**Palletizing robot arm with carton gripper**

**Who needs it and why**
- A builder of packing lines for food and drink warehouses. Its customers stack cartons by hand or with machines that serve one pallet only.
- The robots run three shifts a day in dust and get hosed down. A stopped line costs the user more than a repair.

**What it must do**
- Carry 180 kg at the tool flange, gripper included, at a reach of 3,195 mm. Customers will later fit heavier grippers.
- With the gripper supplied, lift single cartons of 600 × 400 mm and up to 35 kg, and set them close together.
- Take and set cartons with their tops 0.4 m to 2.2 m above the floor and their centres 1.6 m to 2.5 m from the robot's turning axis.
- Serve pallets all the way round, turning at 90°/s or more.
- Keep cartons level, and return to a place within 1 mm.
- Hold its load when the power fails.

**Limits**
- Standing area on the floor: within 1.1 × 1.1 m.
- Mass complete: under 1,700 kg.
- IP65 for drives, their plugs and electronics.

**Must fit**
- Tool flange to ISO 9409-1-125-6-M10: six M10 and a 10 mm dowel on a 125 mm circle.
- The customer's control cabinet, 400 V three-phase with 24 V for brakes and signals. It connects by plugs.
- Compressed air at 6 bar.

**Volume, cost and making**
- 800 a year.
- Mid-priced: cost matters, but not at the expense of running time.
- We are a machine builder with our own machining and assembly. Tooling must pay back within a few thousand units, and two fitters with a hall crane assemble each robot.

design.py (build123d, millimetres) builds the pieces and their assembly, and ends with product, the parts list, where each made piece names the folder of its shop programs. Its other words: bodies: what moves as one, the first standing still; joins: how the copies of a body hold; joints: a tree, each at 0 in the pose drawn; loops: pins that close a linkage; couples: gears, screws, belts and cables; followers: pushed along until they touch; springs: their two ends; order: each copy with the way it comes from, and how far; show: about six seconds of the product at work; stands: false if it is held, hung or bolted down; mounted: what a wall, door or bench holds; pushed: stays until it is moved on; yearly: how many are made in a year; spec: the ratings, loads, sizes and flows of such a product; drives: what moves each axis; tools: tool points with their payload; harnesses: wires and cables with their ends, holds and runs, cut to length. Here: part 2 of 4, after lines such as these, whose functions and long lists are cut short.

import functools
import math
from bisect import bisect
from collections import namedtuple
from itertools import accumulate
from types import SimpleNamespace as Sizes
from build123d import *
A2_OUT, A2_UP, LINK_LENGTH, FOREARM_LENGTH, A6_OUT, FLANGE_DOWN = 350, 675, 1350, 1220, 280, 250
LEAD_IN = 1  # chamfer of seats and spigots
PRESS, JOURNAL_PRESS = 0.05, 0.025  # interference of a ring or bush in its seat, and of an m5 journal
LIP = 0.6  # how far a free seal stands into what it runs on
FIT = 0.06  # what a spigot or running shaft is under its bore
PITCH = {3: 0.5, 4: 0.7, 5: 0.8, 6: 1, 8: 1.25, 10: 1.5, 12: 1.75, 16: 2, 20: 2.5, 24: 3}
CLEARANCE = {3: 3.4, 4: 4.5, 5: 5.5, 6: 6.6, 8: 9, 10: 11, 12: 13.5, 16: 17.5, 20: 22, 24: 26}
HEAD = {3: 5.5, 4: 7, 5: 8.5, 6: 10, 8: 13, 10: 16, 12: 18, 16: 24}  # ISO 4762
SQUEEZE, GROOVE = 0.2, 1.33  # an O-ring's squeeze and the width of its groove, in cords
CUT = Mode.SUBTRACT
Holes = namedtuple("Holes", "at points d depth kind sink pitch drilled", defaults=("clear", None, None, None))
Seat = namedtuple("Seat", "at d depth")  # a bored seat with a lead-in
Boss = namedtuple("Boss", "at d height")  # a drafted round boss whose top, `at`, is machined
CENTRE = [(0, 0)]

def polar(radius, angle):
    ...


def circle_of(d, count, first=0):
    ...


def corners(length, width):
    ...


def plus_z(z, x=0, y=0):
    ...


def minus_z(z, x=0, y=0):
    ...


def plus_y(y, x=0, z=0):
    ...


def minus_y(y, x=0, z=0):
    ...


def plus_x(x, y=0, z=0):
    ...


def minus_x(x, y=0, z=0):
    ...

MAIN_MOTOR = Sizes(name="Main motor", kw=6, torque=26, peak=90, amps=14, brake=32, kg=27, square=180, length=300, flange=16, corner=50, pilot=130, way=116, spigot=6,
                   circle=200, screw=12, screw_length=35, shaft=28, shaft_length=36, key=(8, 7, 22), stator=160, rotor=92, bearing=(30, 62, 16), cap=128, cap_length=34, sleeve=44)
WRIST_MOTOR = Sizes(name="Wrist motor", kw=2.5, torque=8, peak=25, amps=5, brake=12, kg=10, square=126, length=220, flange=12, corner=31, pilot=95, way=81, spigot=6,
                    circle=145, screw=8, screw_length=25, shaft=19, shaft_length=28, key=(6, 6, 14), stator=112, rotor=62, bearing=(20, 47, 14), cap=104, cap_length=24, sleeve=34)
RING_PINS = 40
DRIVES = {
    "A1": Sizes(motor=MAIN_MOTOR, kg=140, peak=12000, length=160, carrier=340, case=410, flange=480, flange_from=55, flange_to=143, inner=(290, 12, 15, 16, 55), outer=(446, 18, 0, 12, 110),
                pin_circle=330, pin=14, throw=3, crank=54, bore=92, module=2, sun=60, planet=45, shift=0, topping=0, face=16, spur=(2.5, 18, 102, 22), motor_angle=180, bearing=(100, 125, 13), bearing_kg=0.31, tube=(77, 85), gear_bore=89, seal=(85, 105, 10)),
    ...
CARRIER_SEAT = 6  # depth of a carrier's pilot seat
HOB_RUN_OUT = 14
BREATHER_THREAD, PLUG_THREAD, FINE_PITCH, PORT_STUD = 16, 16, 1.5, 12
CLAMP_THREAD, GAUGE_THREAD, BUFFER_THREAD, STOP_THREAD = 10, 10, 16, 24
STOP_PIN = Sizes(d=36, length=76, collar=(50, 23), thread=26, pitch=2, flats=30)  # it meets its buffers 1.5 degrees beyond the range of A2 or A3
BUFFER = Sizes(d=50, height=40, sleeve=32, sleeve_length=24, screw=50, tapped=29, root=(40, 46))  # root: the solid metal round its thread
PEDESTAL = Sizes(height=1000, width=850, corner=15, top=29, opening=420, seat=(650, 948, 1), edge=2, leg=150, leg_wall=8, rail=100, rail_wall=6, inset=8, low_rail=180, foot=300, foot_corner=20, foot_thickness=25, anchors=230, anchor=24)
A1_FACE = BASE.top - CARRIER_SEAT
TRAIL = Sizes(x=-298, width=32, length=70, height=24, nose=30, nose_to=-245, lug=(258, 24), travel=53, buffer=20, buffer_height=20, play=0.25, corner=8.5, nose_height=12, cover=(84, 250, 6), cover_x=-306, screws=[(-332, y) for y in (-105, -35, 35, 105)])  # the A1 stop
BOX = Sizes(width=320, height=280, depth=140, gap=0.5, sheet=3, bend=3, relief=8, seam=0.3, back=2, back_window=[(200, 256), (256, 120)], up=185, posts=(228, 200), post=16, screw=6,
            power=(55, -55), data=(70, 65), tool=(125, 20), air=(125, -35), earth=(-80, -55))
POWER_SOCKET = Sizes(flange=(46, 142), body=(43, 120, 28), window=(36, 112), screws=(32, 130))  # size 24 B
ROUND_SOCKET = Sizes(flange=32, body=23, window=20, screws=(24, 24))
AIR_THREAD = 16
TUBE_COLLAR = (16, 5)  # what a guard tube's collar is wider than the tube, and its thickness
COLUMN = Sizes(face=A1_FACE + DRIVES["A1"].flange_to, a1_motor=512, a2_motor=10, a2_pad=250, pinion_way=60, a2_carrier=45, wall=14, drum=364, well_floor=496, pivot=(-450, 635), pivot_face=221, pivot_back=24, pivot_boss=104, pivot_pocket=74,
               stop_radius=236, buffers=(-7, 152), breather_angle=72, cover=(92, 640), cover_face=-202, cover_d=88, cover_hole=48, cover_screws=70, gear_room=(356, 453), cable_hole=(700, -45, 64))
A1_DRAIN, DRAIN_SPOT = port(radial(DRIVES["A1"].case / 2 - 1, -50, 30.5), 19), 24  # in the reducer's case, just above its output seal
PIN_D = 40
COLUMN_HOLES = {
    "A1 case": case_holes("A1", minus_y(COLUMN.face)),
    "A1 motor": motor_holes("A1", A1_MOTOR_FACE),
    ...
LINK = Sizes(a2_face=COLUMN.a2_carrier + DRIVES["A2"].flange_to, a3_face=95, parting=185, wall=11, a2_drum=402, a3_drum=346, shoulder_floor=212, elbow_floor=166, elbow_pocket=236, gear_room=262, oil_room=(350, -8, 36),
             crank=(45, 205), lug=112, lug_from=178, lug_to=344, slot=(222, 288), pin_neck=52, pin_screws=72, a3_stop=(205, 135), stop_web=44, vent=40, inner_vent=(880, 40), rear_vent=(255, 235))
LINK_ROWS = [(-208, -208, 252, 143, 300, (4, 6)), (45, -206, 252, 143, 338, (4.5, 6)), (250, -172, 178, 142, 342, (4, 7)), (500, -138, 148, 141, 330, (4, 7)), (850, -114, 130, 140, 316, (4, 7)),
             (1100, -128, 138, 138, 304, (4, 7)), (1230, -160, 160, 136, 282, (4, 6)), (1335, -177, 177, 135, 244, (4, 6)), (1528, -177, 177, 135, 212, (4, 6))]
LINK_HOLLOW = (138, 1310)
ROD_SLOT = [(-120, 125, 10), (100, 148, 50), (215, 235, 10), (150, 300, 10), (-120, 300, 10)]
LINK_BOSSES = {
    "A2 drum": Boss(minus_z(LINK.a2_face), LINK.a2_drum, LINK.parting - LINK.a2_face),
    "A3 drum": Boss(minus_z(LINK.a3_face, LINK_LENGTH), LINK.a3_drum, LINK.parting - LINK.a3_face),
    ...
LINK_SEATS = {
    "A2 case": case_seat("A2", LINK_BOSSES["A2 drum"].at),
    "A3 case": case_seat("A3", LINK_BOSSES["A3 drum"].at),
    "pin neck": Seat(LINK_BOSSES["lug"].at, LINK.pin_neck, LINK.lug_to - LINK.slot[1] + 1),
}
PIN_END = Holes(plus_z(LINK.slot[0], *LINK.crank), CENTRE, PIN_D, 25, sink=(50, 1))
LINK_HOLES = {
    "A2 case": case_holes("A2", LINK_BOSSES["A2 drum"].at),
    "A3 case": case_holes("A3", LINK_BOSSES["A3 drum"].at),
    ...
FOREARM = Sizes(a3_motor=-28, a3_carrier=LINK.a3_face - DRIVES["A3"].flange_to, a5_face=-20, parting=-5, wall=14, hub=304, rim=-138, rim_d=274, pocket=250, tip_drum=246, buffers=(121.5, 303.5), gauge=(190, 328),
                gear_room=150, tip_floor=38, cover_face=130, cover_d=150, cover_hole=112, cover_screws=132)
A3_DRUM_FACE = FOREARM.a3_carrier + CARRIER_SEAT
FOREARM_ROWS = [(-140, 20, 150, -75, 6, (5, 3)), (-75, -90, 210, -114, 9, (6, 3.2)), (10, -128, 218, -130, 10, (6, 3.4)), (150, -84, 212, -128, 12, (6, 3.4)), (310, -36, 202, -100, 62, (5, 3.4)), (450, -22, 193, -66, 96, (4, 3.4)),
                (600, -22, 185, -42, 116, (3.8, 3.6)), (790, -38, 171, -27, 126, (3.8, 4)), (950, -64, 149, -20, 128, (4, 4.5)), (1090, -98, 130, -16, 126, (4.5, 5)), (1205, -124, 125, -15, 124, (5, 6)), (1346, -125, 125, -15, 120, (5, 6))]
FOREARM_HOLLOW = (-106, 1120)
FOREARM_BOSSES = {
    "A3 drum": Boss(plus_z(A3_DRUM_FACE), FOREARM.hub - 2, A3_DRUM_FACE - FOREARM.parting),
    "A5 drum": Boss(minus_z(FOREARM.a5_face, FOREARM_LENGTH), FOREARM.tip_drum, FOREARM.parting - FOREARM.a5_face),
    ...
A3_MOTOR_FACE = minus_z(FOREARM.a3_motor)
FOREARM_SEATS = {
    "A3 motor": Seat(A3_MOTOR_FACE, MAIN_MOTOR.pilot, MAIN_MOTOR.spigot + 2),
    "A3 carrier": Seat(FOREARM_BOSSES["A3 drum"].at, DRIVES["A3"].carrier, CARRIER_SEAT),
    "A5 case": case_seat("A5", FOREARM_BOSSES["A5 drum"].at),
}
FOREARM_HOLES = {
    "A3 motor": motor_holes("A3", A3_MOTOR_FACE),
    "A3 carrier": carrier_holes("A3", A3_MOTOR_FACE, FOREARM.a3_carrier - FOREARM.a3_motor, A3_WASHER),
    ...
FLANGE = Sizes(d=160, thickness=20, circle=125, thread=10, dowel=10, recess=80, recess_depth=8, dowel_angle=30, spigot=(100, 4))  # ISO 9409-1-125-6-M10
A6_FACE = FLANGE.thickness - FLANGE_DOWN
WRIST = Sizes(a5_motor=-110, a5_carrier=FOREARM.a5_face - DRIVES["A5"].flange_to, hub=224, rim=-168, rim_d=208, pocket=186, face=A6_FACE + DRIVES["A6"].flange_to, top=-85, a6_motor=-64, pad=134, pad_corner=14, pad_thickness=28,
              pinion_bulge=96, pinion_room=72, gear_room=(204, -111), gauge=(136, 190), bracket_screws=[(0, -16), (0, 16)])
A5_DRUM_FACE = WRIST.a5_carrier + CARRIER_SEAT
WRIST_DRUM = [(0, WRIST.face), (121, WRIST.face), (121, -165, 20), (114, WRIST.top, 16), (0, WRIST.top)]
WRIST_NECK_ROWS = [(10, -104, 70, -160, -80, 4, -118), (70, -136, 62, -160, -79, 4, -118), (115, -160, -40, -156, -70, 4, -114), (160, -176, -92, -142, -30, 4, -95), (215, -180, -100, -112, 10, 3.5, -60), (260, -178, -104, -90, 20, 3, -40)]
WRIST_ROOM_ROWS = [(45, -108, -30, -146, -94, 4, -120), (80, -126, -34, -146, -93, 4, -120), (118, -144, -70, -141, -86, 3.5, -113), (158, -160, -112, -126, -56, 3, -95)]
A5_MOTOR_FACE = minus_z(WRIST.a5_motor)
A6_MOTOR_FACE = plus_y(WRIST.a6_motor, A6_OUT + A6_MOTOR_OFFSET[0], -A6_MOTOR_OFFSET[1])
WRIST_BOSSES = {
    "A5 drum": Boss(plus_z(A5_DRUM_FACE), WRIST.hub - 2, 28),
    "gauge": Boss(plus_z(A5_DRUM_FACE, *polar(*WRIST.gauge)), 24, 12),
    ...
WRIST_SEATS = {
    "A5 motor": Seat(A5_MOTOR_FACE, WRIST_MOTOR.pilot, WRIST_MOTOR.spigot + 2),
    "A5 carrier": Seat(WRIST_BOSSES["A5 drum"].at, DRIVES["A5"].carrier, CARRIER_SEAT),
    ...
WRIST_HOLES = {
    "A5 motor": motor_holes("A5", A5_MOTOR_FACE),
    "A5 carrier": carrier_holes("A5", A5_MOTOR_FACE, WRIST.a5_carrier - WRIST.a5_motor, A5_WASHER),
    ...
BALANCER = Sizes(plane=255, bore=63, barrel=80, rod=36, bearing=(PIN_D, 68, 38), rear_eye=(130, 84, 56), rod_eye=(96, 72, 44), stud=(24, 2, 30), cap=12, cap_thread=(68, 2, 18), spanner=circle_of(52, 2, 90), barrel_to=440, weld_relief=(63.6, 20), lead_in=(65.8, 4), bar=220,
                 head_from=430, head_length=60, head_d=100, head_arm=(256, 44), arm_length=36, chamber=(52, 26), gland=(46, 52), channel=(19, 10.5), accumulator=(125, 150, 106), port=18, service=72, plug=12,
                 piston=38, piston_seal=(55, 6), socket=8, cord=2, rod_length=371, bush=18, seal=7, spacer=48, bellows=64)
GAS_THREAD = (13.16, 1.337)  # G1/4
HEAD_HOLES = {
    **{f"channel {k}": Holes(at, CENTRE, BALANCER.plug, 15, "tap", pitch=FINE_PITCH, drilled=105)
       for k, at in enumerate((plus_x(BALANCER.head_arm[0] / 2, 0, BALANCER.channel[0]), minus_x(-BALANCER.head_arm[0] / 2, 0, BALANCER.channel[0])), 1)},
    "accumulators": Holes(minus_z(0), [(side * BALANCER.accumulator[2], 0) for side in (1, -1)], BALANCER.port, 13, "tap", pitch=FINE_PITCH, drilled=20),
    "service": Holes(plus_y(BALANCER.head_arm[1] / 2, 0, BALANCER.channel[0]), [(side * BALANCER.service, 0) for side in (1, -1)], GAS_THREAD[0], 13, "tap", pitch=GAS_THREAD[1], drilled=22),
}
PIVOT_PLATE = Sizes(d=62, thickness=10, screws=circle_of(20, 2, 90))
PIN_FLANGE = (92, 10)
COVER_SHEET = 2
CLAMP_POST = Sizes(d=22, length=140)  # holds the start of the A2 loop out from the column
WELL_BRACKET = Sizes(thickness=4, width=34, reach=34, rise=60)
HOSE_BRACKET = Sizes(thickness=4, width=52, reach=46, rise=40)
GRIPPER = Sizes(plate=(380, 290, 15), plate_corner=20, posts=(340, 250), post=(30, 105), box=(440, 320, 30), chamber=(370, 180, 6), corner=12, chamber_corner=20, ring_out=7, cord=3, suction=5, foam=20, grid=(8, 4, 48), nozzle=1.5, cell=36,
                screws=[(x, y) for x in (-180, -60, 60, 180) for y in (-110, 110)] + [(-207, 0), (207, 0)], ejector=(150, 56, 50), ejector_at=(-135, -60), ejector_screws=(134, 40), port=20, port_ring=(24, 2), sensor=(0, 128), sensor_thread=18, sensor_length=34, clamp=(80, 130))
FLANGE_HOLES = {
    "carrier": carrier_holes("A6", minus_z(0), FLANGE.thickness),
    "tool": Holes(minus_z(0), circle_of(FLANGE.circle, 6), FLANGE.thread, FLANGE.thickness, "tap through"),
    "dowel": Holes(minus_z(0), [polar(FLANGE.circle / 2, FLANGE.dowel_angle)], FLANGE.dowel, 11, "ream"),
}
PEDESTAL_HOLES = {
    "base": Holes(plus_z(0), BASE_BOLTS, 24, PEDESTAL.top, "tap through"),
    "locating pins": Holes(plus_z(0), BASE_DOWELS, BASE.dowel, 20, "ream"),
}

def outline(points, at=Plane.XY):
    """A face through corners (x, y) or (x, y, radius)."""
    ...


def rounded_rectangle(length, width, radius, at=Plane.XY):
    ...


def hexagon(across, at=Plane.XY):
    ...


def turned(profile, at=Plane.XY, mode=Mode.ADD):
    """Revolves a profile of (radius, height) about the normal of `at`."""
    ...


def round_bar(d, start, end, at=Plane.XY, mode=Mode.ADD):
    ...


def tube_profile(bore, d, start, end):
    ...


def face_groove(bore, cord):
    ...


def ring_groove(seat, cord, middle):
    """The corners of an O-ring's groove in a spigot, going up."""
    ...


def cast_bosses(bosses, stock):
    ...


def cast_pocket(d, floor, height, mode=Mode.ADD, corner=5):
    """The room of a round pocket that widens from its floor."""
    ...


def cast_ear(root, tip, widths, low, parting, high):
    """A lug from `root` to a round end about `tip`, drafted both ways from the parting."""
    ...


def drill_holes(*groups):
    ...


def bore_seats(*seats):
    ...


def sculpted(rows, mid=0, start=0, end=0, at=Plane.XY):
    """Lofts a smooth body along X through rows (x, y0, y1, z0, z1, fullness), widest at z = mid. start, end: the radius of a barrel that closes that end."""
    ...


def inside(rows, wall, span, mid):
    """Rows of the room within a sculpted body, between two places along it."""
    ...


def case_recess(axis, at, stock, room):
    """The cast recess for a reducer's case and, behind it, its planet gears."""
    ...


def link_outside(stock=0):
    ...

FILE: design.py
def link_rooms():
    k = LINK
    with BuildPart() as rooms:
        sculpted(inside(LINK_ROWS, k.wall, LINK_HOLLOW, k.parting))
        round_bar(k.a2_drum + 4, k.a2_face, k.shoulder_floor + 2, mode=CUT)  # the walls of the two oil rooms
        round_bar(k.a3_drum + 4, k.a3_face, k.elbow_floor + 2, plus_z(0, LINK_LENGTH), CUT)
        round_bar(k.elbow_pocket + 2 * k.wall + 6, k.elbow_floor, k.lug_to, plus_z(0, LINK_LENGTH), CUT)
        extrude(outline([(100, 132), (230, 230), (100, 300)], plus_z(k.a2_face)), k.lug_to, mode=CUT)  # the wall of the rod's slot
        stop = LINK_BOSSES["A2 stop"]
        extrude(rounded_rectangle(2 * stop.d, 2 * stop.d, stop.d / 2, minus_z(k.a2_face, COLUMN.stop_radius - stop.d / 2)), -stop.height, mode=CUT)  # a block ties the A2 stop to the drum
        extrude(rounded_rectangle(220, 96, 44, plus_x(40, -5, k.shoulder_floor + 54)), 200)  # the harness's way in
        extrude(rounded_rectangle(120, 76, 30, plus_x(LINK_LENGTH - 170, 0, k.elbow_floor + 54)), 95)  # and out
        extrude(outline([(150, -162), (84, -168, 8), (112, -124, 8), (150, -124)], plus_z(k.parting + 11)), 86)  # two niches in the heavy corners
        extrude(outline([(190, 150), (112, 184, 6), (112, 206, 6), (190, 184)], plus_z(k.parting - 12)), 36)
        round_bar(k.oil_room[0], -1, DRIVES["A2"].face + 6, plus_z(k.a2_face + LINK_SEATS["A2 case"].depth, *k.oil_room[1:]))
        round_bar(k.pin_neck - 12, k.slot[1] - 5, k.lug_to + 30, plus_z(0, *k.crank))
        round_bar(k.vent, k.a2_face - 30, k.parting, plus_z(0, *k.inner_vent))
        round_bar(k.vent, 100, 215, plus_y(0, *k.rear_vent))
        extrude(outline(ROD_SLOT, plus_z(k.slot[0])), k.slot[1] - k.slot[0])
    return rooms.part


def make_link_arm():
    with BuildPart() as link:
        add(link_outside())
        add(link_rooms(), mode=CUT)
        bore_seats(*LINK_SEATS.values())
        drill_holes(PIN_END, *LINK_HOLES.values())
    return link.part


def motor_hub(d, rim_d, rim, widest):
    turned([(0, widest), (d / 2, widest), (d / 2 - 3, (widest + rim) / 2, 150), (rim_d / 2, rim, 6), (0, rim)])


def forearm_outside(stock=0):
    f = FOREARM
    with BuildPart() as outside:
        sculpted(FOREARM_ROWS, f.parting, end=125)
        motor_hub(f.hub, f.rim_d, f.rim, f.parting)
        for angle in f.buffers:
            cast_ear(polar(120, angle), polar(LINK.a3_stop[0], angle), (110, 58), -28, f.parting, A3_DRUM_FACE - 4)
        cast_ear(polar(120, f.gauge[1]), polar(*f.gauge), (60, 34), -25, f.parting, A3_DRUM_FACE - 3)
        cast_bosses([boss for name, boss in FOREARM_BOSSES.items() if name != "A5 oil"], stock)
        cast_pocket(f.pocket, A3_MOTOR_FACE.offset(-2), 120, CUT, corner=0)
        cast_bosses([Boss(A3_MOTOR_FACE, f.pocket - 4, 4)], stock)
        if stock:
            cast_pocket(DRIVES["A3"].carrier - 2 * stock, plus_z(f.a3_carrier + stock), CARRIER_SEAT + 1, CUT, corner=0)
        case_recess("A5", FOREARM_BOSSES["A5 drum"].at, stock, f.gear_room)
    return outside.part


def forearm_rooms(stock=0):
    f = FOREARM
    with BuildPart() as rooms:
        sculpted(inside(FOREARM_ROWS, f.wall, FOREARM_HOLLOW, f.parting))
        round_bar(f.pocket + 2 * f.wall + 4, f.rim, A3_DRUM_FACE, mode=CUT)
        round_bar(f.tip_drum - 2, f.a5_face, f.cover_face, plus_z(0, FOREARM_LENGTH), CUT)
        round_bar(BUFFER.root[0], -BUFFER.root[1], 0, FOREARM_BOSSES["buffer 1"].at, CUT)
        for boss in (boss for name, boss in FOREARM_BOSSES.items() if "clamp" in name):  # solid under their threads
            round_bar(boss.d, -boss.height - 2, 0, boss.at, CUT)
        extrude(rounded_rectangle(90, 50, 20, plus_x(60, 45, -76)), 130)  # the core's way out, into the motor pocket
        extrude(rounded_rectangle(110, 44, 18, plus_x(FOREARM_LENGTH - 175, 15, f.tip_floor + 26)), 130)
        turned([(0, f.tip_floor), (102, f.tip_floor, 10), (92, f.cover_face - 24, 16), (f.cover_hole / 2, f.cover_face - 22), (f.cover_hole / 2, f.cover_face + 10), (0, f.cover_face + 10)], plus_z(0, FOREARM_LENGTH))
        oil = FOREARM_BOSSES["A5 oil"]
        round_bar(oil.d, -oil.height, stock, oil.at, CUT)
        round_bar(MAIN_MOTOR.way, -70, 10, A3_MOTOR_FACE)
    return rooms.part


def make_forearm():
    with BuildPart() as forearm:
        add(forearm_outside())
        add(forearm_rooms(), mode=CUT)
        bore_seats(*FOREARM_SEATS.values())
        drill_holes(*FOREARM_HOLES.values())
    return forearm.part


def wrist_outside(stock=0):
    w = WRIST
    with BuildPart() as outside:
        sculpted(WRIST_NECK_ROWS)
        motor_hub(w.hub, w.rim_d, w.rim, A5_DRUM_FACE - WRIST_BOSSES["A5 drum"].height)
        turned([(p[0], p[1] - stock) if p[1] == w.face else p for p in WRIST_DRUM], plus_y(0, A6_OUT))
        extrude(rounded_rectangle(w.pad, w.pad, w.pad_corner, A6_MOTOR_FACE.offset(stock)), -w.pad_thickness - stock)
        turned([(0, -5), (w.pinion_bulge / 2, -5), (w.pinion_bulge / 2, -84, 10), (0, -84)], A6_MOTOR_FACE)
        cast_ear(polar(95, w.gauge[1]), polar(*w.gauge), (56, 32), A5_DRUM_FACE - 36, A5_DRUM_FACE - 24, A5_DRUM_FACE - 3)
        cast_bosses(WRIST_BOSSES.values(), stock)
    return outside.part


def wrist_rooms(stock=0):
    w, a6 = WRIST, DRIVES["A6"]
    with BuildPart() as rooms:
        sculpted(WRIST_ROOM_ROWS)
        round_bar(w.hub - 10, w.a5_motor - 8, 0, mode=CUT)
        cast_pocket(w.pocket, A5_MOTOR_FACE.offset(-2), 80, corner=0)
        round_bar(w.pocket - 4, -4, stock, A5_MOTOR_FACE, CUT)
        round_bar(WRIST_MOTOR.way, -50, 10, A5_MOTOR_FACE)
        seat, (room, roof) = WRIST_SEATS["A6 case"], w.gear_room
        turned([(0, w.face - 20), (seat.d / 2 - stock, w.face - 20), (seat.d / 2 - stock, w.face + seat.depth - 1), (room / 2, w.face + seat.depth - 1), (room / 2, roof, 2),
                (a6.tube[1] / 2 + 2, roof), (a6.tube[1] / 2 + 2, w.top + 20), (0, w.top + 20)], plus_y(0, A6_OUT))
        round_bar(w.pinion_room, -72, 20, A6_MOTOR_FACE)
    return rooms.part


def make_wrist_housing():
    with BuildPart() as wrist:
        add(wrist_outside())
        add(wrist_rooms(), mode=CUT)
        bore_seats(*WRIST_SEATS.values())
        drill_holes(*WRIST_HOLES.values())
    return wrist.part


# ================================================================ pedestal
LEG_LENGTH = PEDESTAL.height - PEDESTAL.top - PEDESTAL.foot_thickness
LEG_SPACING = PEDESTAL.width - 2 * PEDESTAL.inset - PEDESTAL.leg
RAIL_LENGTH = LEG_SPACING - PEDESTAL.leg


def make_pedestal_top():
    p = PEDESTAL
    with BuildPart() as top:
        with BuildSketch(plus_z(-p.top)):
            RectangleRounded(p.width, p.width, p.corner)
            Circle(p.opening / 2, mode=CUT)
        extrude(amount=p.top + p.seat[2])
        under, *_, upper = top.faces().sort_by(Axis.Z)
        chamfer([*under.edges(), *upper.outer_wire().edges()], p.edge)  # the base frame covers the opening's upper edge
        turned(tube_profile(*p.seat[:2], 0, p.seat[2]), mode=CUT)  # the base's seat, milled flat after welding
        drill_holes(*PEDESTAL_HOLES.values())
    return top.part


def foot_plate():
    p = PEDESTAL
    with BuildPart() as foot:
        with BuildSketch():
            RectangleRounded(p.foot, p.foot, p.foot_corner)
            with Locations(*corners(p.anchors, p.anchors), (0, 0)):  # the middle hole vents the leg
                Circle(CLEARANCE[p.anchor] / 2, mode=CUT)
        extrude(amount=p.foot_thickness)
    return foot.part


def make_pedestal_foot():
    with BuildPart() as foot:
        add(foot_plate())
        chamfer([edge for face in foot.faces().filter_by(Axis.Z) for edge in face.outer_wire().edges()], PEDESTAL.edge)
    return foot.part


def square_tube(side, wall, length):
    with BuildPart() as tube:
        with BuildSketch():
            RectangleRounded(side, side, 2 * wall)
            RectangleRounded(side - 2 * wall, side - 2 * wall, wall, mode=CUT)
        extrude(amount=length)
    return tube.part


def make_pedestal_leg():
    return square_tube(PEDESTAL.leg, PEDESTAL.leg_wall, LEG_LENGTH)


RAIL_VENT = Holes(minus_y(-PEDESTAL.rail / 2, 0, RAIL_LENGTH / 2), CENTRE, 8, PEDESTAL.rail_wall)


def make_pedestal_rail():
    with BuildPart() as rail:
        add(square_tube(PEDESTAL.rail, PEDESTAL.rail_wall, RAIL_LENGTH))
        drill_holes(RAIL_VENT)
    return rail.part


# ================================================================ A1 stop and connection box
def slider_outline():
    t = TRAIL
    side, end, nose, tip = t.width / 2 - t.play, t.length / 2, t.nose / 2, t.nose_to - t.x
    return [(-side, -end, 3), (side, -end, 3), (side, -nose, 6.5), (tip, -nose, 3), (tip, nose, 3), (side, nose, 6.5), (side, end, 3), (-side, end, 3)]


SLIDER_OUTLINE = slider_outline()


def make_trailing_stop():
    with BuildPart() as stop:
        extrude(outline(SLIDER_OUTLINE), TRAIL.height - 2 * TRAIL.play)
        with BuildSketch(plus_z(0, TRAIL.width / 2 - TRAIL.play)):
            Rectangle(TRAIL.length, 2 * TRAIL.length, align=(Align.MIN, Align.CENTER))
        extrude(amount=TRAIL.height - TRAIL.nose_height, mode=CUT)
    return stop.part


def make_trailing_buffer():
    with BuildPart() as buffer:
        with BuildSketch():
            RectangleRounded(TRAIL.width, TRAIL.buffer, TRAIL.corner)
        extrude(amount=TRAIL.buffer_height)  # lower than the track, so that it can bulge
    return buffer.part


def make_stop_cover():
    t = TRAIL
    with BuildPart() as cover:
        with BuildSketch():
            RectangleRounded(*t.cover[:2], 10)
            with Locations(*[(x - t.cover_x, y) for x, y in t.screws]):
                Circle(CLEARANCE[8] / 2, mode=CUT)
            with Locations((t.screws[0][0] - t.cover_x, 0)):
                Circle(9, mode=CUT)  # for the gauge cartridge
        extrude(amount=t.cover[2])
    return cover.part


def bent_flange(at, edge, rise, width, thickness, radius):
    """Adds a flange that turns up by 90 degrees: in `at`, its outer face lies at x = edge and its end at y = rise."""
    start = edge - thickness - radius - 1
    extrude(outline([(start, 0), (edge, 0, radius + thickness), (edge, rise), (edge - thickness, rise), (edge - thickness, thickness, radius), (start, thickness)], at), width / 2, both=True)


BOX_HOLES = [Holes(plus_z(0, *BOX.power), corners(*POWER_SOCKET.screws), CLEARANCE[4], BOX.sheet),
             *(Holes(plus_z(0, *place), corners(*ROUND_SOCKET.screws), 3, BOX.sheet, "tap through") for place in (BOX.data, BOX.tool))]


def box_cut_outs():
    b = BOX
    with BuildSketch() as holes:
        with Locations(*corners(*b.posts), b.earth):
            Circle(CLEARANCE[b.screw] / 2)
        with Locations(b.power):
            RectangleRounded(*POWER_SOCKET.window, 3)
            with Locations(*BOX_HOLES[0].points):
                Circle(BOX_HOLES[0].d / 2)
        with Locations(b.data, b.tool):
            Circle(ROUND_SOCKET.window / 2)
        with Locations(b.air):
            Circle(AIR_THREAD / 2 + 0.25)
    return holes.sketch


def make_connection_box():
    b, corner, rise = BOX, BOX.relief, BOX.depth - BOX.back - BOX.gap
    with BuildPart() as box:
        with BuildSketch():
            Rectangle(b.width - 2 * corner + 2, b.height - 2 * corner)
            Rectangle(b.width - 2 * corner, b.height - 2 * corner + 2)
            add(box_cut_outs(), mode=CUT)
        extrude(amount=-b.sheet)
        for angle, across, along in ((0, b.width, b.height), (90, b.height, b.width), (180, b.width, b.height), (270, b.height, b.width)):
            side = Plane((0, 0, 0), (*polar(1, angle), 0), (*polar(1, angle + 90), 0))
            bent_flange(side, across / 2, rise, along - 2 * corner, b.sheet, b.bend)
            extrude(outline(tube_profile(across - 2 * b.sheet, across, corner, rise), side), along / 2 - b.sheet - b.seam, both=True)  # beyond the bend the sides meet at the corners
        drill_holes(*BOX_HOLES[1:])
    return box.part


def make_box_back():
    b = BOX
    with BuildPart() as back:
        with BuildSketch():
            RectangleRounded(b.width, b.height, 3)
            for window in b.back_window:
                RectangleRounded(*window, 15, mode=CUT)
            with Locations(*corners(*b.posts)):
                Circle(CLEARANCE[8] / 2, mode=CUT)
        extrude(amount=b.back)
    return back.part


Post = namedtuple("Post", "d length stud stud_length thread depth")
BOX_POST = Post(BOX.post, BOX.depth - BOX.sheet - BOX.back, 8, 14, BOX.screw, 16)
SPACER_POST = Post(CLAMP_POST.d, CLAMP_POST.length, CLAMP_THREAD, 14, CLAMP_THREAD, 15)
GRIPPER_POST = Post(*GRIPPER.post, 10, 15, 10, 18)


def stud_profile(thread, length, pitch=None):
    """A threaded stud below z = 0, with its relief."""
    pitch = pitch or PITCH[thread]
    r, root = thread / 2, thread / 2 - 0.8 * pitch
    return [(0, -length), (root, -length), (r, r - root - length), (r, -2 * pitch), (root, -2 * pitch), (root, 0)]


def post_profile(p):
    return [*stud_profile(p.stud, p.stud_length), (p.d / 2 - 0.5, 0), (p.d / 2, 0.5), (p.d / 2, p.length - 0.5), (p.d / 2 - 0.5, p.length), (0, p.length)]


def post_hole(p):
    return Holes(plus_z(p.length), CENTRE, p.thread, p.depth, "tap")


def tommy_hole(p):
    """A cross hole for the bar that tightens the post."""
    return Holes(plus_y(p.d / 2, 0, round(p.length / 7)), CENTRE, round(p.d / 5), p.d)


def post(p):
    with BuildPart() as piece:
        turned(post_profile(p))
        drill_holes(post_hole(p), tommy_hole(p))
    return piece.part


def make_box_post():
    return post(BOX_POST)


def make_clamp_post():
    return post(SPACER_POST)


def make_gripper_post():
    return post(GRIPPER_POST)


def make_power_socket():
    s = POWER_SOCKET
    with BuildPart() as socket:
        extrude(rounded_rectangle(*s.flange, 4), 4)
        extrude(rounded_rectangle(*s.body[:2], 5), s.body[2])
        extrude(rounded_rectangle(s.window[0] - 2, s.window[1] - 2, 3), -14)  # the crimp insert
        drill_holes(Holes(plus_z(4), corners(*s.screws), CLEARANCE[4], 4))
    return socket.part


HOOD = Sizes(height=76, gland=40, gland_up=44, gland_length=34)


def make_power_plug():
    s = POWER_SOCKET
    with BuildPart() as hood:
        extrude(rounded_rectangle(*s.body[:2], 5), HOOD.height)
        fillet(hood.faces().sort_by(Axis.Z)[-1].edges(), 4)
        extrude(hexagon(HOOD.gland - 4, minus_y(-s.body[1] / 2, 0, HOOD.gland_up)), HOOD.gland_length)
    return hood.part


def make_round_socket():
    s = ROUND_SOCKET
    with BuildPart() as socket:
        extrude(rounded_rectangle(s.flange, s.flange, 3), 3)
        turned([(0, -12), (s.window / 2 - 0.5, -12), (s.window / 2 - 0.5, 0), (s.body / 2, 0), (s.body / 2, 24), (s.body / 2 - 2, 24), (s.body / 2 - 2, 12), (0, 12)])
        drill_holes(Holes(plus_z(3), corners(*s.screws), CLEARANCE[3], 3))
    return socket.part


def make_air_union():
    with BuildPart() as union:
        extrude(hexagon(19), 6)
        round_bar(AIR_THREAD, -20, 18)
        round_bar(6, -20, 18, mode=CUT)
    return union.part


def make_nut(thread, across, height):
    with BuildPart() as nut:
        with BuildSketch():
            RegularPolygon(across / 2, 6, major_radius=False)
            Circle(thread / 2, mode=CUT)
        extrude(amount=height)
    return nut.part


# ================================================================ gears
BACKLASH = 0.06


def gear_outline(module, teeth, shift=0, turn=0, at=Plane.XY, topping=0):
    """Involute teeth of 20 degrees, the first on +X."""
    pressure = math.radians(20)
    pitch = module * teeth / 2
    base, tip, root = pitch * math.cos(pressure), pitch + module * (1 + shift - topping), pitch - module * (1.25 - shift)

    def half(r):
        roll = math.acos(min(base / r, 1))
        return math.degrees((math.pi / 2 + 2 * shift * math.tan(pressure) - BACKLASH) / teeth + math.tan(pressure) - pressure - math.tan(roll) + roll)

    start, edges = max(base, root), []
    radii = [start + (tip - start) * f for f in (0, 0.12, 0.35, 0.65, 1)]
    for k in range(teeth):
        middle = turn + 360 * k / teeth
        for side in (-1, 1):
            flank = [Vector(polar(r, middle + side * half(r))) for r in radii]
            edges.append(Edge.make_spline(flank) if teeth < 30 else Edge.make_three_point_arc(flank[0], flank[2], flank[-1]))
            if start > root:
                edges.append(Edge.make_line(polar(root, middle + side * half(root)), flank[0]))
        edges.append(Edge.make_three_point_arc(*(polar(tip, middle + side * half(tip)) for side in (-1, 0, 1))))
        edges.append(Edge.make_three_point_arc(*(polar(root, middle + a) for a in (half(root), 180 / teeth, 360 / teeth - half(root)))))
    return at * Face(Wire(edges))


def teeth_between(module, teeth, start, end, shift=0, turn=0, topping=0):
    extrude(gear_outline(module, teeth, shift, turn, plus_z(start), topping), end - start, dir=(0, 0, 1))


def planet_span(d):
    return d.length + 3, d.length + 3 + d.face


def wheel_span(d):
    start = planet_span(d)[1] + HOB_RUN_OUT
    return start, start + d.spur[3]


def ratio(axis):
    d = DRIVES[axis]
    first = RING_PINS * d.planet / d.sun
    return (first + 1) * d.spur[2] / d.spur[1] if d.spur else first


MOTOR_TO_CARRIER = {"A1": COLUMN.a1_motor - A1_FACE, "A2": COLUMN.a2_carrier - COLUMN.a2_motor, "A3": FOREARM.a3_carrier - FOREARM.a3_motor, "A5": WRIST.a5_carrier - WRIST.a5_motor, "A6": WRIST.a6_motor - A6_FACE}
SHAFT_SHOULDER = 8  # from a motor's flange face
SET_SCREW = (6, 6)


def pinion_sizes(axis):
    """A pinion lies along +Z, with z = 0 on its motor's flange face."""
    d, m, gap = DRIVES[axis], DRIVES[axis].motor, MOTOR_TO_CARRIER[axis]
    module, teeth, shift = (*d.spur[:2], 0) if d.spur else (d.module, d.sun, d.shift)
    start, end = sorted(gap - z for z in wheel_span(d)) if d.spur else (gap + z for z in planet_span(d))
    return Sizes(module=module, teeth=teeth, shift=shift, start=start - 1, end=end + 1, tip=module * (teeth + 2 + 2 * shift), neck=min(math.floor(module * (teeth - 2.5 + 2 * shift) - 0.2), m.sleeve - 4),
                 sleeve=m.sleeve, sleeve_to=m.shaft_length + 10, bore=m.shaft, bore_to=m.shaft_length + 3, key=m.key[0], key_top=m.shaft / 2 + 3.2, key_to=m.shaft_length - 1,
                 screw=Holes(minus_x(-m.sleeve / 2, 0, (SHAFT_SHOULDER + m.shaft_length) / 2), CENTRE, SET_SCREW[0], (m.sleeve - m.shaft) / 2 + 2, "tap through"))


def make_pinion(axis):
    p = pinion_sizes(axis)
    with BuildPart() as pinion:
        turned([(0, SHAFT_SHOULDER), (p.sleeve / 2 - 1, SHAFT_SHOULDER), (p.sleeve / 2, SHAFT_SHOULDER + 1), (p.sleeve / 2, p.sleeve_to), (p.neck / 2, p.sleeve_to), (p.neck / 2, p.end), (0, p.end)])
        teeth_between(p.module, p.teeth, p.start, p.end, p.shift)
        turned([(0, SHAFT_SHOULDER), (p.bore / 2 + 0.3, SHAFT_SHOULDER), (p.bore / 2, SHAFT_SHOULDER + 0.3), (p.bore / 2, p.bore_to), (0, p.bore_to)], mode=CUT)
        extrude(outline([(0, -p.key / 2), (p.key_top, -p.key / 2), (p.key_top, p.key / 2), (0, p.key / 2)]), p.key_to, mode=CUT)
        drill_holes(p.screw)
    return pinion.part


def centre_gear_hub(d):
    """The outside of a centre gear's hub, from the lower journal to the upper."""
    r, width = (d.bearing[0] + JOURNAL_PRESS) / 2, d.bearing[2]
    low, high = d.length, wheel_span(d)[1] + 3
    return [(r - 0.5, low - width), (r, low - width + 0.5), (r, low), (r + 2, low), (r + 2, high), (r, high), (r, high + width - 0.5), (r - 0.5, high + width)]


def gear_neck(d):
    return math.floor(d.module * (d.sun - 2.5) - 0.2)


def make_centre_gear(axis):
    d = DRIVES[axis]
    hub = centre_gear_hub(d)
    with BuildPart() as gear:
        teeth_between(d.module, d.sun, *planet_span(d))
        teeth_between(d.spur[0], d.spur[2], *wheel_span(d))
        turned([(0, hub[0][1]), *hub, (0, hub[-1][1])])
        round_bar(gear_neck(d), planet_span(d)[1], wheel_span(d)[0])
        round_bar(d.gear_bore, hub[0][1], hub[-1][1], mode=CUT)
    return gear.part


TUBE_LENGTH = {"A1": 275, "A6": 148}
TUBE_SPIGOT = Sizes(start=TUBE_COLLAR[1] - 0.1, end=17, ring_at=13, cord=2)  # in the carrier's bore; the collar is thinner than its seat is deep


def guard_tube_profile(axis):
    (bore, d), length = DRIVES[axis].tube, TUBE_LENGTH[axis]
    collar = (d + TUBE_COLLAR[0] - FIT) / 2
    s = TUBE_SPIGOT
    groove = ring_groove(DRIVES[axis].bore, s.cord, s.ring_at)
    return [(bore / 2 + 1, 0), (collar - 0.5, 0), (collar, 0.5), (collar, s.start), (groove[0][0], s.start), *groove, (groove[0][0], s.end), (d / 2, s.end),
            (d / 2, length - 2), (d / 2 - 0.7, length), (bore / 2 + 1, length), (bore / 2, length - 1), (bore / 2, 1)]


def make_guard_tube(axis):
    with BuildPart() as tube:
        turned(guard_tube_profile(axis))
    return tube.part

def flange_profile():
    f, (bore, tube) = FLANGE, DRIVES["A6"].tube
    top, spigot, collar = f.thickness + f.spigot[1], (f.spigot[0] - FIT) / 2, (tube + TUBE_COLLAR[0]) / 2
    return [(f.recess / 2 + 1, 0), (f.d / 2 - 1, 0), (f.d / 2, 1), (f.d / 2, f.thickness - 1), (f.d / 2 - 1, f.thickness), (spigot, f.thickness), (spigot, top - 1), (spigot - 0.5, top - 0.5),
            (collar + 0.5, top - 0.5), (collar, top - 1), (collar, top - TUBE_COLLAR[1]), (bore / 2, top - TUBE_COLLAR[1]), (bore / 2, f.recess_depth), (f.recess / 2, f.recess_depth), (f.recess / 2, 1)]


def make_tool_flange():
    with BuildPart() as flange:
        turned(flange_profile())
        drill_holes(*FLANGE_HOLES.values())
    return flange.part


# ================================================================ cycloidal reducers (bought
RUNNING = 0.05  # radial play drawn where rolling elements lie


def reducer_layout(axis):
    d = DRIVES[axis]
    head, bearing, lip = round(0.24 * d.length), round(0.14 * d.length), 4
    outer = (d.carrier + d.case) // 2
    start, end = head + bearing, d.length - lip - bearing
    hole = d.bore + 2 * d.throw + 2
    return Sizes(head=head, bearing=bearing, lip=lip, outer=outer, inner=outer - round(2.7 * bearing), start=start, end=end, middle=(start + end) / 2, disc=(end - start) / 2 - 1.2, hole=hole, case_from=CARRIER_SEAT + 3,
                 journal=round(d.crank - 2 * d.throw - 3), cranks=circle_of(d.module * (d.sun + d.planet), 3), posts=circle_of((hole + d.pin_circle - d.pin) / 2 - d.throw, 3, 60), ring_at=d.flange_to + 7)


def carrier_threads(axis):
    circle, count, first, thread, length = DRIVES[axis].inner
    return Holes(minus_z(0), circle_of(circle, count, first), thread, min(reducer_layout(axis).head - 1, 2 * thread), "tap through")


def make_reducer_case(axis):
    d, k = DRIVES[axis], reducer_layout(axis)
    with BuildPart() as case:
        turned([(k.outer / 2, k.case_from), (d.case / 2, k.case_from, 2), (d.case / 2, d.flange_from), (d.flange / 2, d.flange_from, 2), (d.flange / 2, d.flange_to - 1), (d.flange / 2 - 1, d.flange_to), (d.case / 2 - FIT / 2, d.flange_to),
                (d.case / 2 - FIT / 2, d.length - LEAD_IN), (d.case / 2 - LEAD_IN, d.length), (k.outer / 2, d.length), (k.outer / 2, k.end), (d.pin_circle / 2, k.end), (d.pin_circle / 2, k.start), (k.outer / 2, k.start)])
        turned(tube_profile(d.case - 4.8, d.case + 2, k.ring_at - 2, k.ring_at + 2), mode=CUT)
        with BuildSketch(plus_z(k.start + 0.5)):
            with PolarLocations(d.pin_circle / 2, RING_PINS):
                Circle(d.pin / 2)
        extrude(amount=k.end - k.start - 1)
        if axis == "A1":  # supplied to the robot maker's drawing: notches between the screws, the lug that meets the trailing stop, and the oil drain
            with BuildSketch(plus_z(d.flange_from)):
                with PolarLocations(d.flange / 2, d.outer[1], 180 / d.outer[1]):
                    RectangleRounded(44, 36, 8)
            extrude(amount=42, mode=CUT)
            extrude(rounded_rectangle(44, TRAIL.lug[1], 3, plus_z(d.flange_from + 6, TRAIL.lug[0] - 22)), 44)
            round_bar(DRAIN_SPOT, 0, 2, A1_DRAIN.at, CUT)
            drill_holes(A1_DRAIN)
        drill_holes(Holes(plus_z(d.flange_to), circle_of(*d.outer[:3]), CLEARANCE[d.outer[3]], d.flange_to - d.flange_from))
    return case.part


def make_reducer_carrier(axis):
    d, k = DRIVES[axis], reducer_layout(axis)
    head, neck = (d.carrier - FIT) / 2, k.inner / 2 - RUNNING
    with BuildPart() as carrier:
        turned([(d.bore / 2, FLANGE.spigot[1] + 2), (d.bore / 2 + 1.5, 0), (head - LEAD_IN, 0), (head, LEAD_IN), (head, k.head - RUNNING), (neck, k.head - RUNNING), (neck, k.start), (d.bore / 2, k.start)])
        turned([(d.bore / 2, k.end), (neck, k.end), (neck, d.length - k.lip + RUNNING), (neck + 4, d.length - k.lip + RUNNING), (neck + 4, d.length), (d.bore / 2, d.length)])
        with BuildSketch(plus_z(k.start)):
            with Locations(*k.posts):
                Circle(d.crank / 2)
        extrude(amount=k.end - k.start)
        drill_holes(Holes(plus_z(d.length), k.cranks, k.journal + 2 * RUNNING, d.length - k.head), carrier_threads(axis))
        if d.spur:
            round_bar(d.bearing[1], d.length - d.bearing[2], d.length, mode=CUT)
            round_bar(d.bearing[1] - 8, d.length - d.bearing[2] - 1, d.length, mode=CUT)
        else:
            round_bar(d.motor.sleeve + 4, 0, k.head / 2, mode=CUT)  # room for the pinion's sleeve
            face_groove(*d.face_ring)
        if axis == "A6":
            round_bar(FLANGE.spigot[0], 0, FLANGE.spigot[1], mode=CUT)
    return carrier.part


def make_main_bearing(axis):
    k = reducer_layout(axis)
    a, b, w = k.inner / 2, k.outer / 2, k.bearing
    race = (b - a) / 3
    with BuildPart() as bearing:
        turned(tube_profile(2 * a, 2 * (a + race), 0, w))
        turned(tube_profile(2 * (b - race), 2 * b, 0, w))
        turned(tube_profile(2 * (a + race), 2 * (b - race), w / 5, w - w / 5))  # the row of balls
    return bearing.part


def make_lip_seal(bore, d, width):
    with BuildPart() as seal:
        turned([(bore / 2, 0), (d / 2, 0), (d / 2, width), (d / 2 - 1.5, width), (d / 2 - 1.5, 2), (bore / 2 + 1.5, 2), (bore / 2 + 1.5, width - 1), (bore / 2, width - 1), (bore / 2 - LIP, width - 2), (bore / 2, 2)])
    return seal.part


def make_output_seal(axis):
    k = reducer_layout(axis)
    return make_lip_seal(DRIVES[axis].carrier, k.outer, min(14, k.head - k.case_from - 1))


def make_o_ring(seat, cord):
    """A free O-ring in its groove; a seat of that diameter squeezes it by a fifth."""
    with BuildPart() as ring:
        Torus(seat / 2 - (0.5 - SQUEEZE) * cord, cord / 2)
    return ring.part


def make_face_ring(bore, cord):
    """A free O-ring in the groove of a face at z = 0."""
    with BuildPart() as ring:
        with Locations((0, 0, (0.5 - SQUEEZE) * cord)):
            Torus((bore + cord) / 2, cord / 2)
    return ring.part


def make_crank(axis):
    d, k = DRIVES[axis], reducer_layout(axis)
    with BuildPart() as crank:
        teeth_between(d.module, d.planet, *planet_span(d), -d.shift, 180 + 180 / d.planet, d.topping)
        round_bar(k.journal, k.head + 0.1, planet_span(d)[1])
        round_bar(d.crank, k.start + 0.1, k.middle, plus_z(0, 0, d.throw))
        round_bar(d.crank, k.middle, k.end - 0.1, plus_z(0, 0, -d.throw))
        round_bar(d.crank + 2 * d.throw + 3, k.middle - 1, k.middle + 1)
    return crank.part


def make_cycloid_disc(axis):
    d, k = DRIVES[axis], reducer_layout(axis)

    def flank(t):
        pin, throw = Vector(polar(d.pin_circle / 2, t)), Vector(polar(d.throw, 90 + RING_PINS * t))
        return pin - throw - (pin - throw * RING_PINS).normalized() * (d.pin / 2 + 0.15)

    lobe = 360 / (RING_PINS - 1)
    with BuildPart() as cycloid:
        with BuildSketch():
            with BuildLine():
                for n in range(RING_PINS - 1):
                    Spline(*[flank(lobe * (n - 0.25 + f)) for f in (0, 0.03, 0.07, 0.14, 0.24, 0.37, 0.5, 0.63, 0.76, 0.86, 0.93, 0.97, 1)])
            make_face()
            Circle(k.hole / 2, mode=CUT)
            with Locations(*k.cranks):
                Circle(d.crank / 2 + RUNNING, mode=CUT)
            with Locations(*k.posts):
                Circle(d.crank / 2 + d.throw + 1, mode=CUT)
        extrude(amount=k.disc / 2, both=True)
    return cycloid.part


def make_bearing_ring(bore, d, width, outer):
    """The inner or the outer ring of a rolling bearing; the rolling elements go with the inner one."""
    middle, race = (bore + d) / 4, (d - bore) / 12
    with BuildPart() as ring:
        if outer:
            turned(tube_profile(2 * (middle + race), d, 0, width))
            turned(tube_profile(2 * middle, 2 * (middle + 1.6 * race), width / 4, width * 3 / 4), mode=CUT)
        else:
            turned(tube_profile(bore, 2 * (middle - race), 0, width))
            turned(tube_profile(2 * (middle - race), 2 * (middle + 1.6 * race - RUNNING), width / 4 + RUNNING, width * 3 / 4 - RUNNING))
    return ring.part


# ================================================================ servo motors (bought
def motor_layout(m):
    body = m.length - m.cap_length
    shield = body - m.bearing[2] - 12
    brake = shield - round(0.17 * m.length)
    return Sizes(body=body, front=m.bearing[2] + 10, brake=brake, shield=shield, bearings=(6, shield + 4), winding=round(m.square / 10), resolver=(52, body + 2, m.length - 7), sockets=((17, body - 20), (-17, body - 54)))


def make_motor_case(m):
    k = motor_layout(m)
    half = m.square / 2 - 3
    with BuildPart() as case:
        extrude(rounded_rectangle(m.square, m.square, m.square / 9), m.flange)
        with BuildSketch(plus_z(m.flange)):
            Rectangle(2 * half, 2 * half)
            chamfer(vertices(), m.corner)
            fillet(vertices(), 6)
        extrude(amount=k.body - m.flange)
        for z in (k.front + 10, k.brake):  # seams of the end shields
            with BuildSketch(plus_z(z)):
                Rectangle(m.square, m.square)
                Rectangle(2 * half - 3, 2 * half - 3, mode=CUT)
            extrude(amount=2, mode=CUT)
        turned([(0, k.body), (m.cap / 2, k.body), (m.cap / 2, m.length - 12, 4), (m.cap / 2 - 16, m.length, 4), (0, m.length)])
        turned([(0, -m.spigot), (m.pilot / 2 - 0.5, -m.spigot), (m.pilot / 2 - FIT / 2, 0.5 - m.spigot), (m.pilot / 2 - FIT / 2, 0), (0, 0)])
        turned(tube_profile(m.pilot - 3.2, m.pilot + 2, -4.3, -1.7), mode=CUT)
        round_bar(m.bearing[0] + 12, -m.spigot, k.body + 2, mode=CUT)
        round_bar(m.stator, k.front, k.shield, mode=CUT)
        round_bar(*k.resolver, mode=CUT)
        for z in k.bearings:
            round_bar(m.bearing[1], z, z + m.bearing[2], mode=CUT)
        drill_holes(Holes(plus_z(m.flange), circle_of(m.circle, 4, 45), CLEARANCE[m.screw], m.flange))
    return case.part


def make_motor_stator(m):
    k = motor_layout(m)
    with BuildPart() as stator:
        turned(tube_profile(m.rotor + 2, m.stator, k.front + 2 + k.winding, k.brake - 4 - k.winding))
        turned([(*p, 6) for p in tube_profile(m.rotor + 8, m.stator - 12, k.front + 2, k.brake - 4)])  # the winding heads
    return stator.part


def key_outline(m, at):
    return rounded_rectangle(m.key[0], m.key[2], m.key[0] / 2 - 0.1, at)


def key_seat(m):
    return plus_x(m.shaft / 2 + 3 - m.key[1], 0, -(SHAFT_SHOULDER + m.shaft_length) / 2)


def make_motor_rotor(m):
    k = motor_layout(m)
    with BuildPart() as rotor:
        turned([(0, -m.shaft_length), (m.shaft / 2 - 0.5, -m.shaft_length), (m.shaft / 2 - 0.01, 0.5 - m.shaft_length), (m.shaft / 2 - 0.01, 0), (0, 0)])
        round_bar(m.bearing[0] - 2 * RUNNING, -SHAFT_SHOULDER, k.resolver[2] - 1)
        round_bar(m.bearing[0] + 6, k.bearings[0] + m.bearing[2] + RUNNING, k.bearings[1] - RUNNING)
        round_bar(m.rotor, k.front + 2 + k.winding, k.brake - 4 - k.winding)  # the magnets
        round_bar(0.7 * m.stator, k.brake + 6.2, k.brake + 11.8)  # the brake's disc
        extrude(key_outline(m, key_seat(m)), m.key[1], mode=CUT)
    return rotor.part


def make_motor_brake(m):
    k = motor_layout(m)
    with BuildPart() as brake:
        turned(tube_profile(m.bearing[0] + 14, m.stator - 12, k.brake, k.shield))
        round_bar(0.7 * m.stator + 4, k.brake + 6, k.brake + 12, mode=CUT)
    return brake.part


def make_ring(bore, d, length):
    with BuildPart() as ring:
        with BuildSketch():
            Circle(d / 2)
            Circle(bore / 2, mode=CUT)
        extrude(amount=length)
    return ring.part


def make_resolver(m):
    d, start, end = motor_layout(m).resolver
    return make_ring(m.bearing[0] + 1, d, end - start)


def make_key(m):
    with BuildPart() as key:
        extrude(key_outline(m, Plane.XY), m.key[1])
    return key.part


ANGLED = Sizes(d=26, up=20, mouth=26, plug=58)  # a motor's angled socket and its plug


def make_motor_socket():
    with BuildPart() as socket:
        extrude(rounded_rectangle(ANGLED.d + 2, ANGLED.d + 2, 6), ANGLED.up + ANGLED.d / 2 + 1)
        fillet(socket.faces().sort_by(Axis.Z)[-1].edges(), 5)
        round_bar(23, 0, ANGLED.mouth + 10, plus_x(0, 0, ANGLED.up))
    return socket.part


def make_motor_plug():
    with BuildPart() as plug:
        turned([(11.5, 0), (14, 0), (14, 20), (12.5, 21), (12.5, 42), (13.5, 43), (13.5, 52), (9, ANGLED.plug), (0, ANGLED.plug), (0, 10), (11.5, 10)])
    return plug.part


# ================================================================ counterbalance
BARREL_FROM = BALANCER.rear_eye[1] + BALANCER.cap
BARREL_LENGTH = BALANCER.barrel_to - BARREL_FROM
EYE_WIDTH = BALANCER.bearing[2]
SPACER_LENGTH = BALANCER.plane - EYE_WIDTH / 2 - COLUMN.pivot_face


def eye_thread(sizes):
    return Holes(plus_x(sizes[1]), CENTRE, BALANCER.stud[0], BALANCER.stud[2] + 2, "tap", pitch=BALANCER.stud[1], drilled=sizes[1] - BALANCER.bearing[1] / 2 + 4)


def eye(sizes):
    d, neck, width = sizes
    with BuildPart() as piece:
        with BuildSketch():
            Circle(d / 2)
            Rectangle(neck, width, align=(Align.MIN, Align.CENTER))
            fillet([v for v in vertices() if abs(v.Y) > 1 and v.X < neck - 1], 16)
            fillet(vertices().group_by(Axis.X)[-1], 3)
        extrude(amount=EYE_WIDTH / 2, both=True)
        bore_seats(Seat(plus_z(EYE_WIDTH / 2), BALANCER.bearing[1] - PRESS, EYE_WIDTH))
        drill_holes(eye_thread(sizes))
    return piece.part


def make_cylinder_eye():
    return eye(BALANCER.rear_eye)


def make_rod_eye():
    return eye(BALANCER.rod_eye)


def mirrored_stud(z, *stud):
    return [(r, z - h) for r, h in reversed(stud_profile(*stud))]


STUD = (BALANCER.stud[0], BALANCER.stud[2], BALANCER.stud[1])
CAP_STUD = (BALANCER.cap_thread[0], BALANCER.cap_thread[2], BALANCER.cap_thread[1])
CAP_PROFILE = [*stud_profile(*STUD), (BALANCER.barrel / 2 - 2, 0), (BALANCER.barrel / 2, 2), (BALANCER.barrel / 2, BALANCER.cap), *mirrored_stud(BALANCER.cap, *CAP_STUD)]
CAP_VENTS = Holes(minus_z(0), BALANCER.spanner, 5, BALANCER.cap + BALANCER.cap_thread[2])  # they also take the pin spanner
PISTON_HOLES = Holes(minus_z(0), BALANCER.spanner, 5, 7, "blind")  # for the same spanner: piston and eye are tightened against each other
ROD_GROOVE = ring_groove(BALANCER.rod, BALANCER.cord, BALANCER.socket / 2)
ROD_PROFILE = [*stud_profile(*STUD), (BALANCER.rod / 2 - 1, 0), (BALANCER.rod / 2 - FIT / 2, 1), *ROD_GROOVE, (BALANCER.rod / 2 - FIT / 2, BALANCER.rod_length - 3), (BALANCER.rod / 2 - 1, BALANCER.rod_length), *mirrored_stud(BALANCER.rod_length, *STUD)]


def make_cylinder_cap():
    with BuildPart() as cap:
        turned(CAP_PROFILE)
        drill_holes(CAP_VENTS)
    return cap.part


def make_cylinder_barrel():
    b = BALANCER
    thread, pitch, length = b.cap_thread
    with BuildPart() as barrel:
        turned(tube_profile(b.bore, b.barrel, 0, BARREL_LENGTH))
        round_bar(thread, 0, length, mode=CUT)
        round_bar(thread + 0.5, length, length + 2 * pitch, mode=CUT)  # the thread's relief
        turned([(0, 0), (b.lead_in[0] / 2, 0), (b.bore / 2, b.lead_in[1]), (0, b.lead_in[1])], plus_z(length + 2 * pitch), CUT)  # leads the piston's seal into the bore
        round_bar(b.weld_relief[0], BARREL_LENGTH - b.weld_relief[1], BARREL_LENGTH, mode=CUT)  # room for the weld's shrinkage; the piston's seal stops short of it
    return barrel.part


HEAD_SEATS = [Seat(minus_z(0), BALANCER.barrel + 0.2, BALANCER.barrel_to - BALANCER.head_from), Seat(minus_z(BALANCER.barrel_to - BALANCER.head_from), BALANCER.chamber[0], BALANCER.chamber[1] - BALANCER.barrel_to + BALANCER.head_from),
              Seat(minus_z(BALANCER.chamber[1]), BALANCER.gland[0], BALANCER.gland[1] - BALANCER.chamber[1]), Seat(minus_z(BALANCER.gland[1]), BALANCER.rod + 0.3, BALANCER.head_length - BALANCER.gland[1])]


def make_cylinder_head():
    b = BALANCER
    with BuildPart() as head:
        with BuildSketch():
            Circle(b.head_d / 2)
            Rectangle(*b.head_arm)
            fillet([v for v in vertices() if abs(v.X) < b.head_d / 2], 14)
            fillet([v for v in vertices() if abs(v.X) > b.head_d], 4)
        extrude(amount=b.arm_length)
        round_bar(b.barrel, b.arm_length, b.head_length)
        bore_seats(*HEAD_SEATS)
        drill_holes(*HEAD_HOLES.values())
    return head.part


def make_piston_rod():
    with BuildPart() as rod:
        turned(ROD_PROFILE)
    return rod.part


def make_piston():
    b = BALANCER
    r = b.bore / 2 - 0.05
    with BuildPart() as piston:
        turned([(b.stud[0] / 2, 0), (r - 1, 0), (r, 2), (r, b.piston - 2), (r - 1, b.piston), (b.stud[0] / 2, b.piston)])
        bore_seats(Seat(plus_z(b.piston), b.rod, b.socket))
        drill_holes(PISTON_HOLES)
        turned(tube_profile(b.piston_seal[0], b.bore, (b.piston - b.piston_seal[1]) / 2, (b.piston + b.piston_seal[1]) / 2), mode=CUT)
    return piston.part


def make_rod_seal():
    """A U-cup with free lips, open toward the oil."""
    a, b, height = BALANCER.rod / 2, BALANCER.gland[0] / 2, BALANCER.seal
    with BuildPart() as seal:
        turned([(a, 0), (b, 0), (b, 3), (b + LIP, height - 1), (b - 1, height), ((a + b) / 2, 4), (a + 1, height), (a - LIP, height - 1), (a, 3)])
    return seal.part


def make_piston_seal():
    (groove, width), lip = BALANCER.piston_seal, BALANCER.bore / 2 + LIP
    with BuildPart() as seal:
        turned([(groove / 2, 0), (lip - 2, 0), (lip, 1.5), (lip, width - 2.5), (lip - 2, width - 1), (groove / 2, width - 1)])
    return seal.part


def make_bellows(length):
    folds, cuff, wall, under, nose, rod = 15, 8, 2, 0.975, BALANCER.barrel / 2, BALANCER.rod / 2
    within = [((rod + 1, BALANCER.bellows / 2 - wall)[k % 2], 1 + (length - cuff - 1) * k / (2 * folds)) for k in range(2 * folds + 1)]
    with BuildPart() as bellows:  # the cuffs are stretched over the head's nose and the rod; their clamping bands are drawn as one with them
        turned([(under * nose, -cuff), (under * nose, 0), (rod + 1, 0), *within, (under * rod, length - cuff), (under * rod, length), (rod + 1 + wall, length), *[(r + wall, z) for r, z in reversed(within)], (nose + wall, 1), (nose + wall, -cuff)])
    return bellows.part


def make_accumulator():
    d, length, _ = BALANCER.accumulator
    with BuildPart() as vessel:
        extrude(hexagon(32), 22)
        turned([(0, 20), (d / 2, 20, 52), (d / 2, 20 + length, 52), (0, 20 + length)])
        round_bar(d + 3, 17 + length / 2, 23 + length / 2)  # the girth weld
        round_bar(28, length, length + 32)  # the gas valve's cap
        round_bar(BALANCER.port, -PORT_STUD, 0)
        turned([(0, 26), (d / 2 - 6, 26, 46), (d / 2 - 6, 14 + length, 46), (0, 14 + length)], mode=CUT)
        round_bar(10, -PORT_STUD, 30, mode=CUT)
    return vessel.part


def make_pressure_gauge():
    with BuildPart() as gauge:
        round_bar(GAS_THREAD[0], -PORT_STUD, 0)
        extrude(hexagon(22), 10)
        turned([(0, 10), (25, 10, 3), (25, 34), (22, 34), (22, 32), (0, 32)])
    return gauge.part


def make_fill_valve():
    with BuildPart() as valve:
        round_bar(GAS_THREAD[0], -PORT_STUD, 0)
        extrude(hexagon(22), 9)
        turned([(0, 9), (8, 9), (8, 14), (10, 14), (10, 30, 2), (0, 30)])
    return valve.part


PIVOT_PIN_LENGTH = BALANCER.plane + EYE_WIDTH / 2 - COLUMN.pivot_back - 1
PIN_R = (PIN_D - 0.02) / 2
PIVOT_PIN_PROFILE = [(0, -PIVOT_PIN_LENGTH), (PIN_R - 1, -PIVOT_PIN_LENGTH), (PIN_R, 2 - PIVOT_PIN_LENGTH), (PIN_R, 0), (BALANCER.spacer / 2, 0), (BALANCER.spacer / 2, 7), (BALANCER.spacer / 2 - 1, 8), (0, 8)]
PIVOT_PIN_HOLES = Holes(minus_z(-PIVOT_PIN_LENGTH), PIVOT_PLATE.screws, 8, 19, "tap")
NECK_LENGTH = LINK.lug_to - BALANCER.plane - EYE_WIDTH / 2
CRANK_PIN_LENGTH = LINK.lug_to - LINK.slot[0] + PIN_END.depth - 2
CRANK_PIN_PROFILE = [(0, -CRANK_PIN_LENGTH), (PIN_R - 1, -CRANK_PIN_LENGTH), (PIN_R, 2 - CRANK_PIN_LENGTH), (PIN_R, -NECK_LENGTH), (LINK.pin_neck / 2 - 1, -NECK_LENGTH), (LINK.pin_neck / 2 - FIT / 2, 2 - NECK_LENGTH),
                     (LINK.pin_neck / 2 - FIT / 2, 0), (PIN_FLANGE[0] / 2, 0), (PIN_FLANGE[0] / 2, PIN_FLANGE[1] - 1), (PIN_FLANGE[0] / 2 - 1, PIN_FLANGE[1]), (0, PIN_FLANGE[1])]
CRANK_PIN_HOLES = Holes(plus_z(PIN_FLANGE[1]), LINK_HOLES["pin flange"].points, CLEARANCE[8], PIN_FLANGE[1])


def make_pivot_pin():
    with BuildPart() as pin:
        turned(PIVOT_PIN_PROFILE)
        drill_holes(PIVOT_PIN_HOLES)
    return pin.part


def make_crank_pin():
    with BuildPart() as pin:
        turned(CRANK_PIN_PROFILE)
        drill_holes(CRANK_PIN_HOLES)
    return pin.part


def make_pin_spacer():
    return make_ring(PIN_D + 0.2, BALANCER.spacer, SPACER_LENGTH)


def round_plate(d, thickness, screws, thread):
    with BuildPart() as plate:
        with BuildSketch():
            Circle(d / 2)
            with Locations(*screws):
                Circle(CLEARANCE[thread] / 2, mode=CUT)
        extrude(amount=thickness)
    return plate.part


def make_pivot_plate():
    return round_plate(PIVOT_PLATE.d, PIVOT_PLATE.thickness, PIVOT_PLATE.screws, 8)


# ================================================================ covers, stops and fittings
def make_column_cover():
    return round_plate(COLUMN.cover_d - 2, COVER_SHEET, COLUMN_HOLES["cover"].points, 5)


def make_forearm_cover():
    return round_plate(FOREARM.cover_d - 2, COVER_SHEET, FOREARM_HOLES["cover"].points, 5)


STOP_PIN_BODY = [(STOP_PIN.collar[0] / 2, STOP_PIN.collar[1]), (STOP_PIN.d / 2, STOP_PIN.collar[1] + (STOP_PIN.collar[0] - STOP_PIN.d) / 2), (STOP_PIN.d / 2, STOP_PIN.length - 1), (STOP_PIN.d / 2 - 1, STOP_PIN.length)]
STOP_PIN_PROFILE = [*stud_profile(STOP_THREAD, STOP_PIN.thread, STOP_PIN.pitch), (STOP_PIN.collar[0] / 2, 0), *STOP_PIN_BODY, (0, STOP_PIN.length)]
GAUGE = Post(16, 22, GAUGE_THREAD, 12, 8, 10)


def make_stop_pin():
    s = STOP_PIN
    with BuildPart() as pin:
        turned(STOP_PIN_PROFILE)
        with BuildSketch(plus_z(s.length)):  # spanner flats
            Rectangle(s.d + 2, s.d + 2)
            Rectangle(s.d + 2, s.flats, mode=CUT)
        extrude(amount=-8, mode=CUT)
    return pin.part


def make_gauge_cartridge():
    return post(GAUGE)  # the zeroing probe screws into it; its feeler pin is left out


def make_buffer():
    b, hole = BUFFER, HEAD[BUFFER_THREAD] / 2 + 1
    with BuildPart() as buffer:
        turned([(b.sleeve / 2, 0), (b.d / 2, 0), (b.d / 2, b.height, 5), (hole, b.height), (hole, b.sleeve_length), (b.sleeve / 2, b.sleeve_length)])
    return buffer.part


def make_breather():
    with BuildPart() as breather:
        round_bar(BREATHER_THREAD, -PORT_STUD, 0)
        extrude(hexagon(22), 8)
        turned([(0, 8), (24, 8, 8), (24, 48, 20), (0, 48)])
        round_bar(8, -PORT_STUD, 30, mode=CUT)
    return breather.part


def make_screw_plug(thread):
    with BuildPart() as plug:
        round_bar(thread, -PORT_STUD, 0)
        round_bar(thread + 5, 0, 3)
        extrude(hexagon(thread / 2, plus_z(3)), -7, mode=CUT)
    return plug.part


def make_clamp(c):
    with BuildPart() as clamp:
        round_bar(CLAMP_THREAD, -12, 0)
        extrude(hexagon(16), c.height - c.bore / 2 - 1)
        round_bar(c.bore + 12, -c.width / 2, c.width / 2, plus_x(0, 0, c.height))
        extrude(rounded_rectangle(c.width - 2, c.bore + 26, 3, plus_z(c.height)), 4, both=True)  # the lugs that close it
        round_bar(c.bore, -c.width, c.width, plus_x(0, 0, c.height), CUT)
    return clamp.part


def clamp_hole(b):
    return Holes(plus_x(b.reach, 0, b.rise), CENTRE, CLEARANCE[CLAMP_THREAD], b.thickness)


def bracket(b, screws, thread):
    with BuildPart() as angle:
        extrude(outline([(-14, -b.width / 2), (b.reach - 2 * b.thickness - 2, -b.width / 2), (b.reach - 2 * b.thickness - 2, b.width / 2), (-14, b.width / 2)]), b.thickness)
        bent_flange(Plane.XZ, b.reach, b.rise + 16, b.width, b.thickness, b.thickness + 2)
        drill_holes(Holes(plus_z(b.thickness), screws, CLEARANCE[thread], b.thickness), clamp_hole(b))
    return angle.part


def make_well_bracket():
    return bracket(WELL_BRACKET, CENTRE, 10)


def make_hose_bracket():
    return bracket(HOSE_BRACKET, WRIST.bracket_screws, 6)
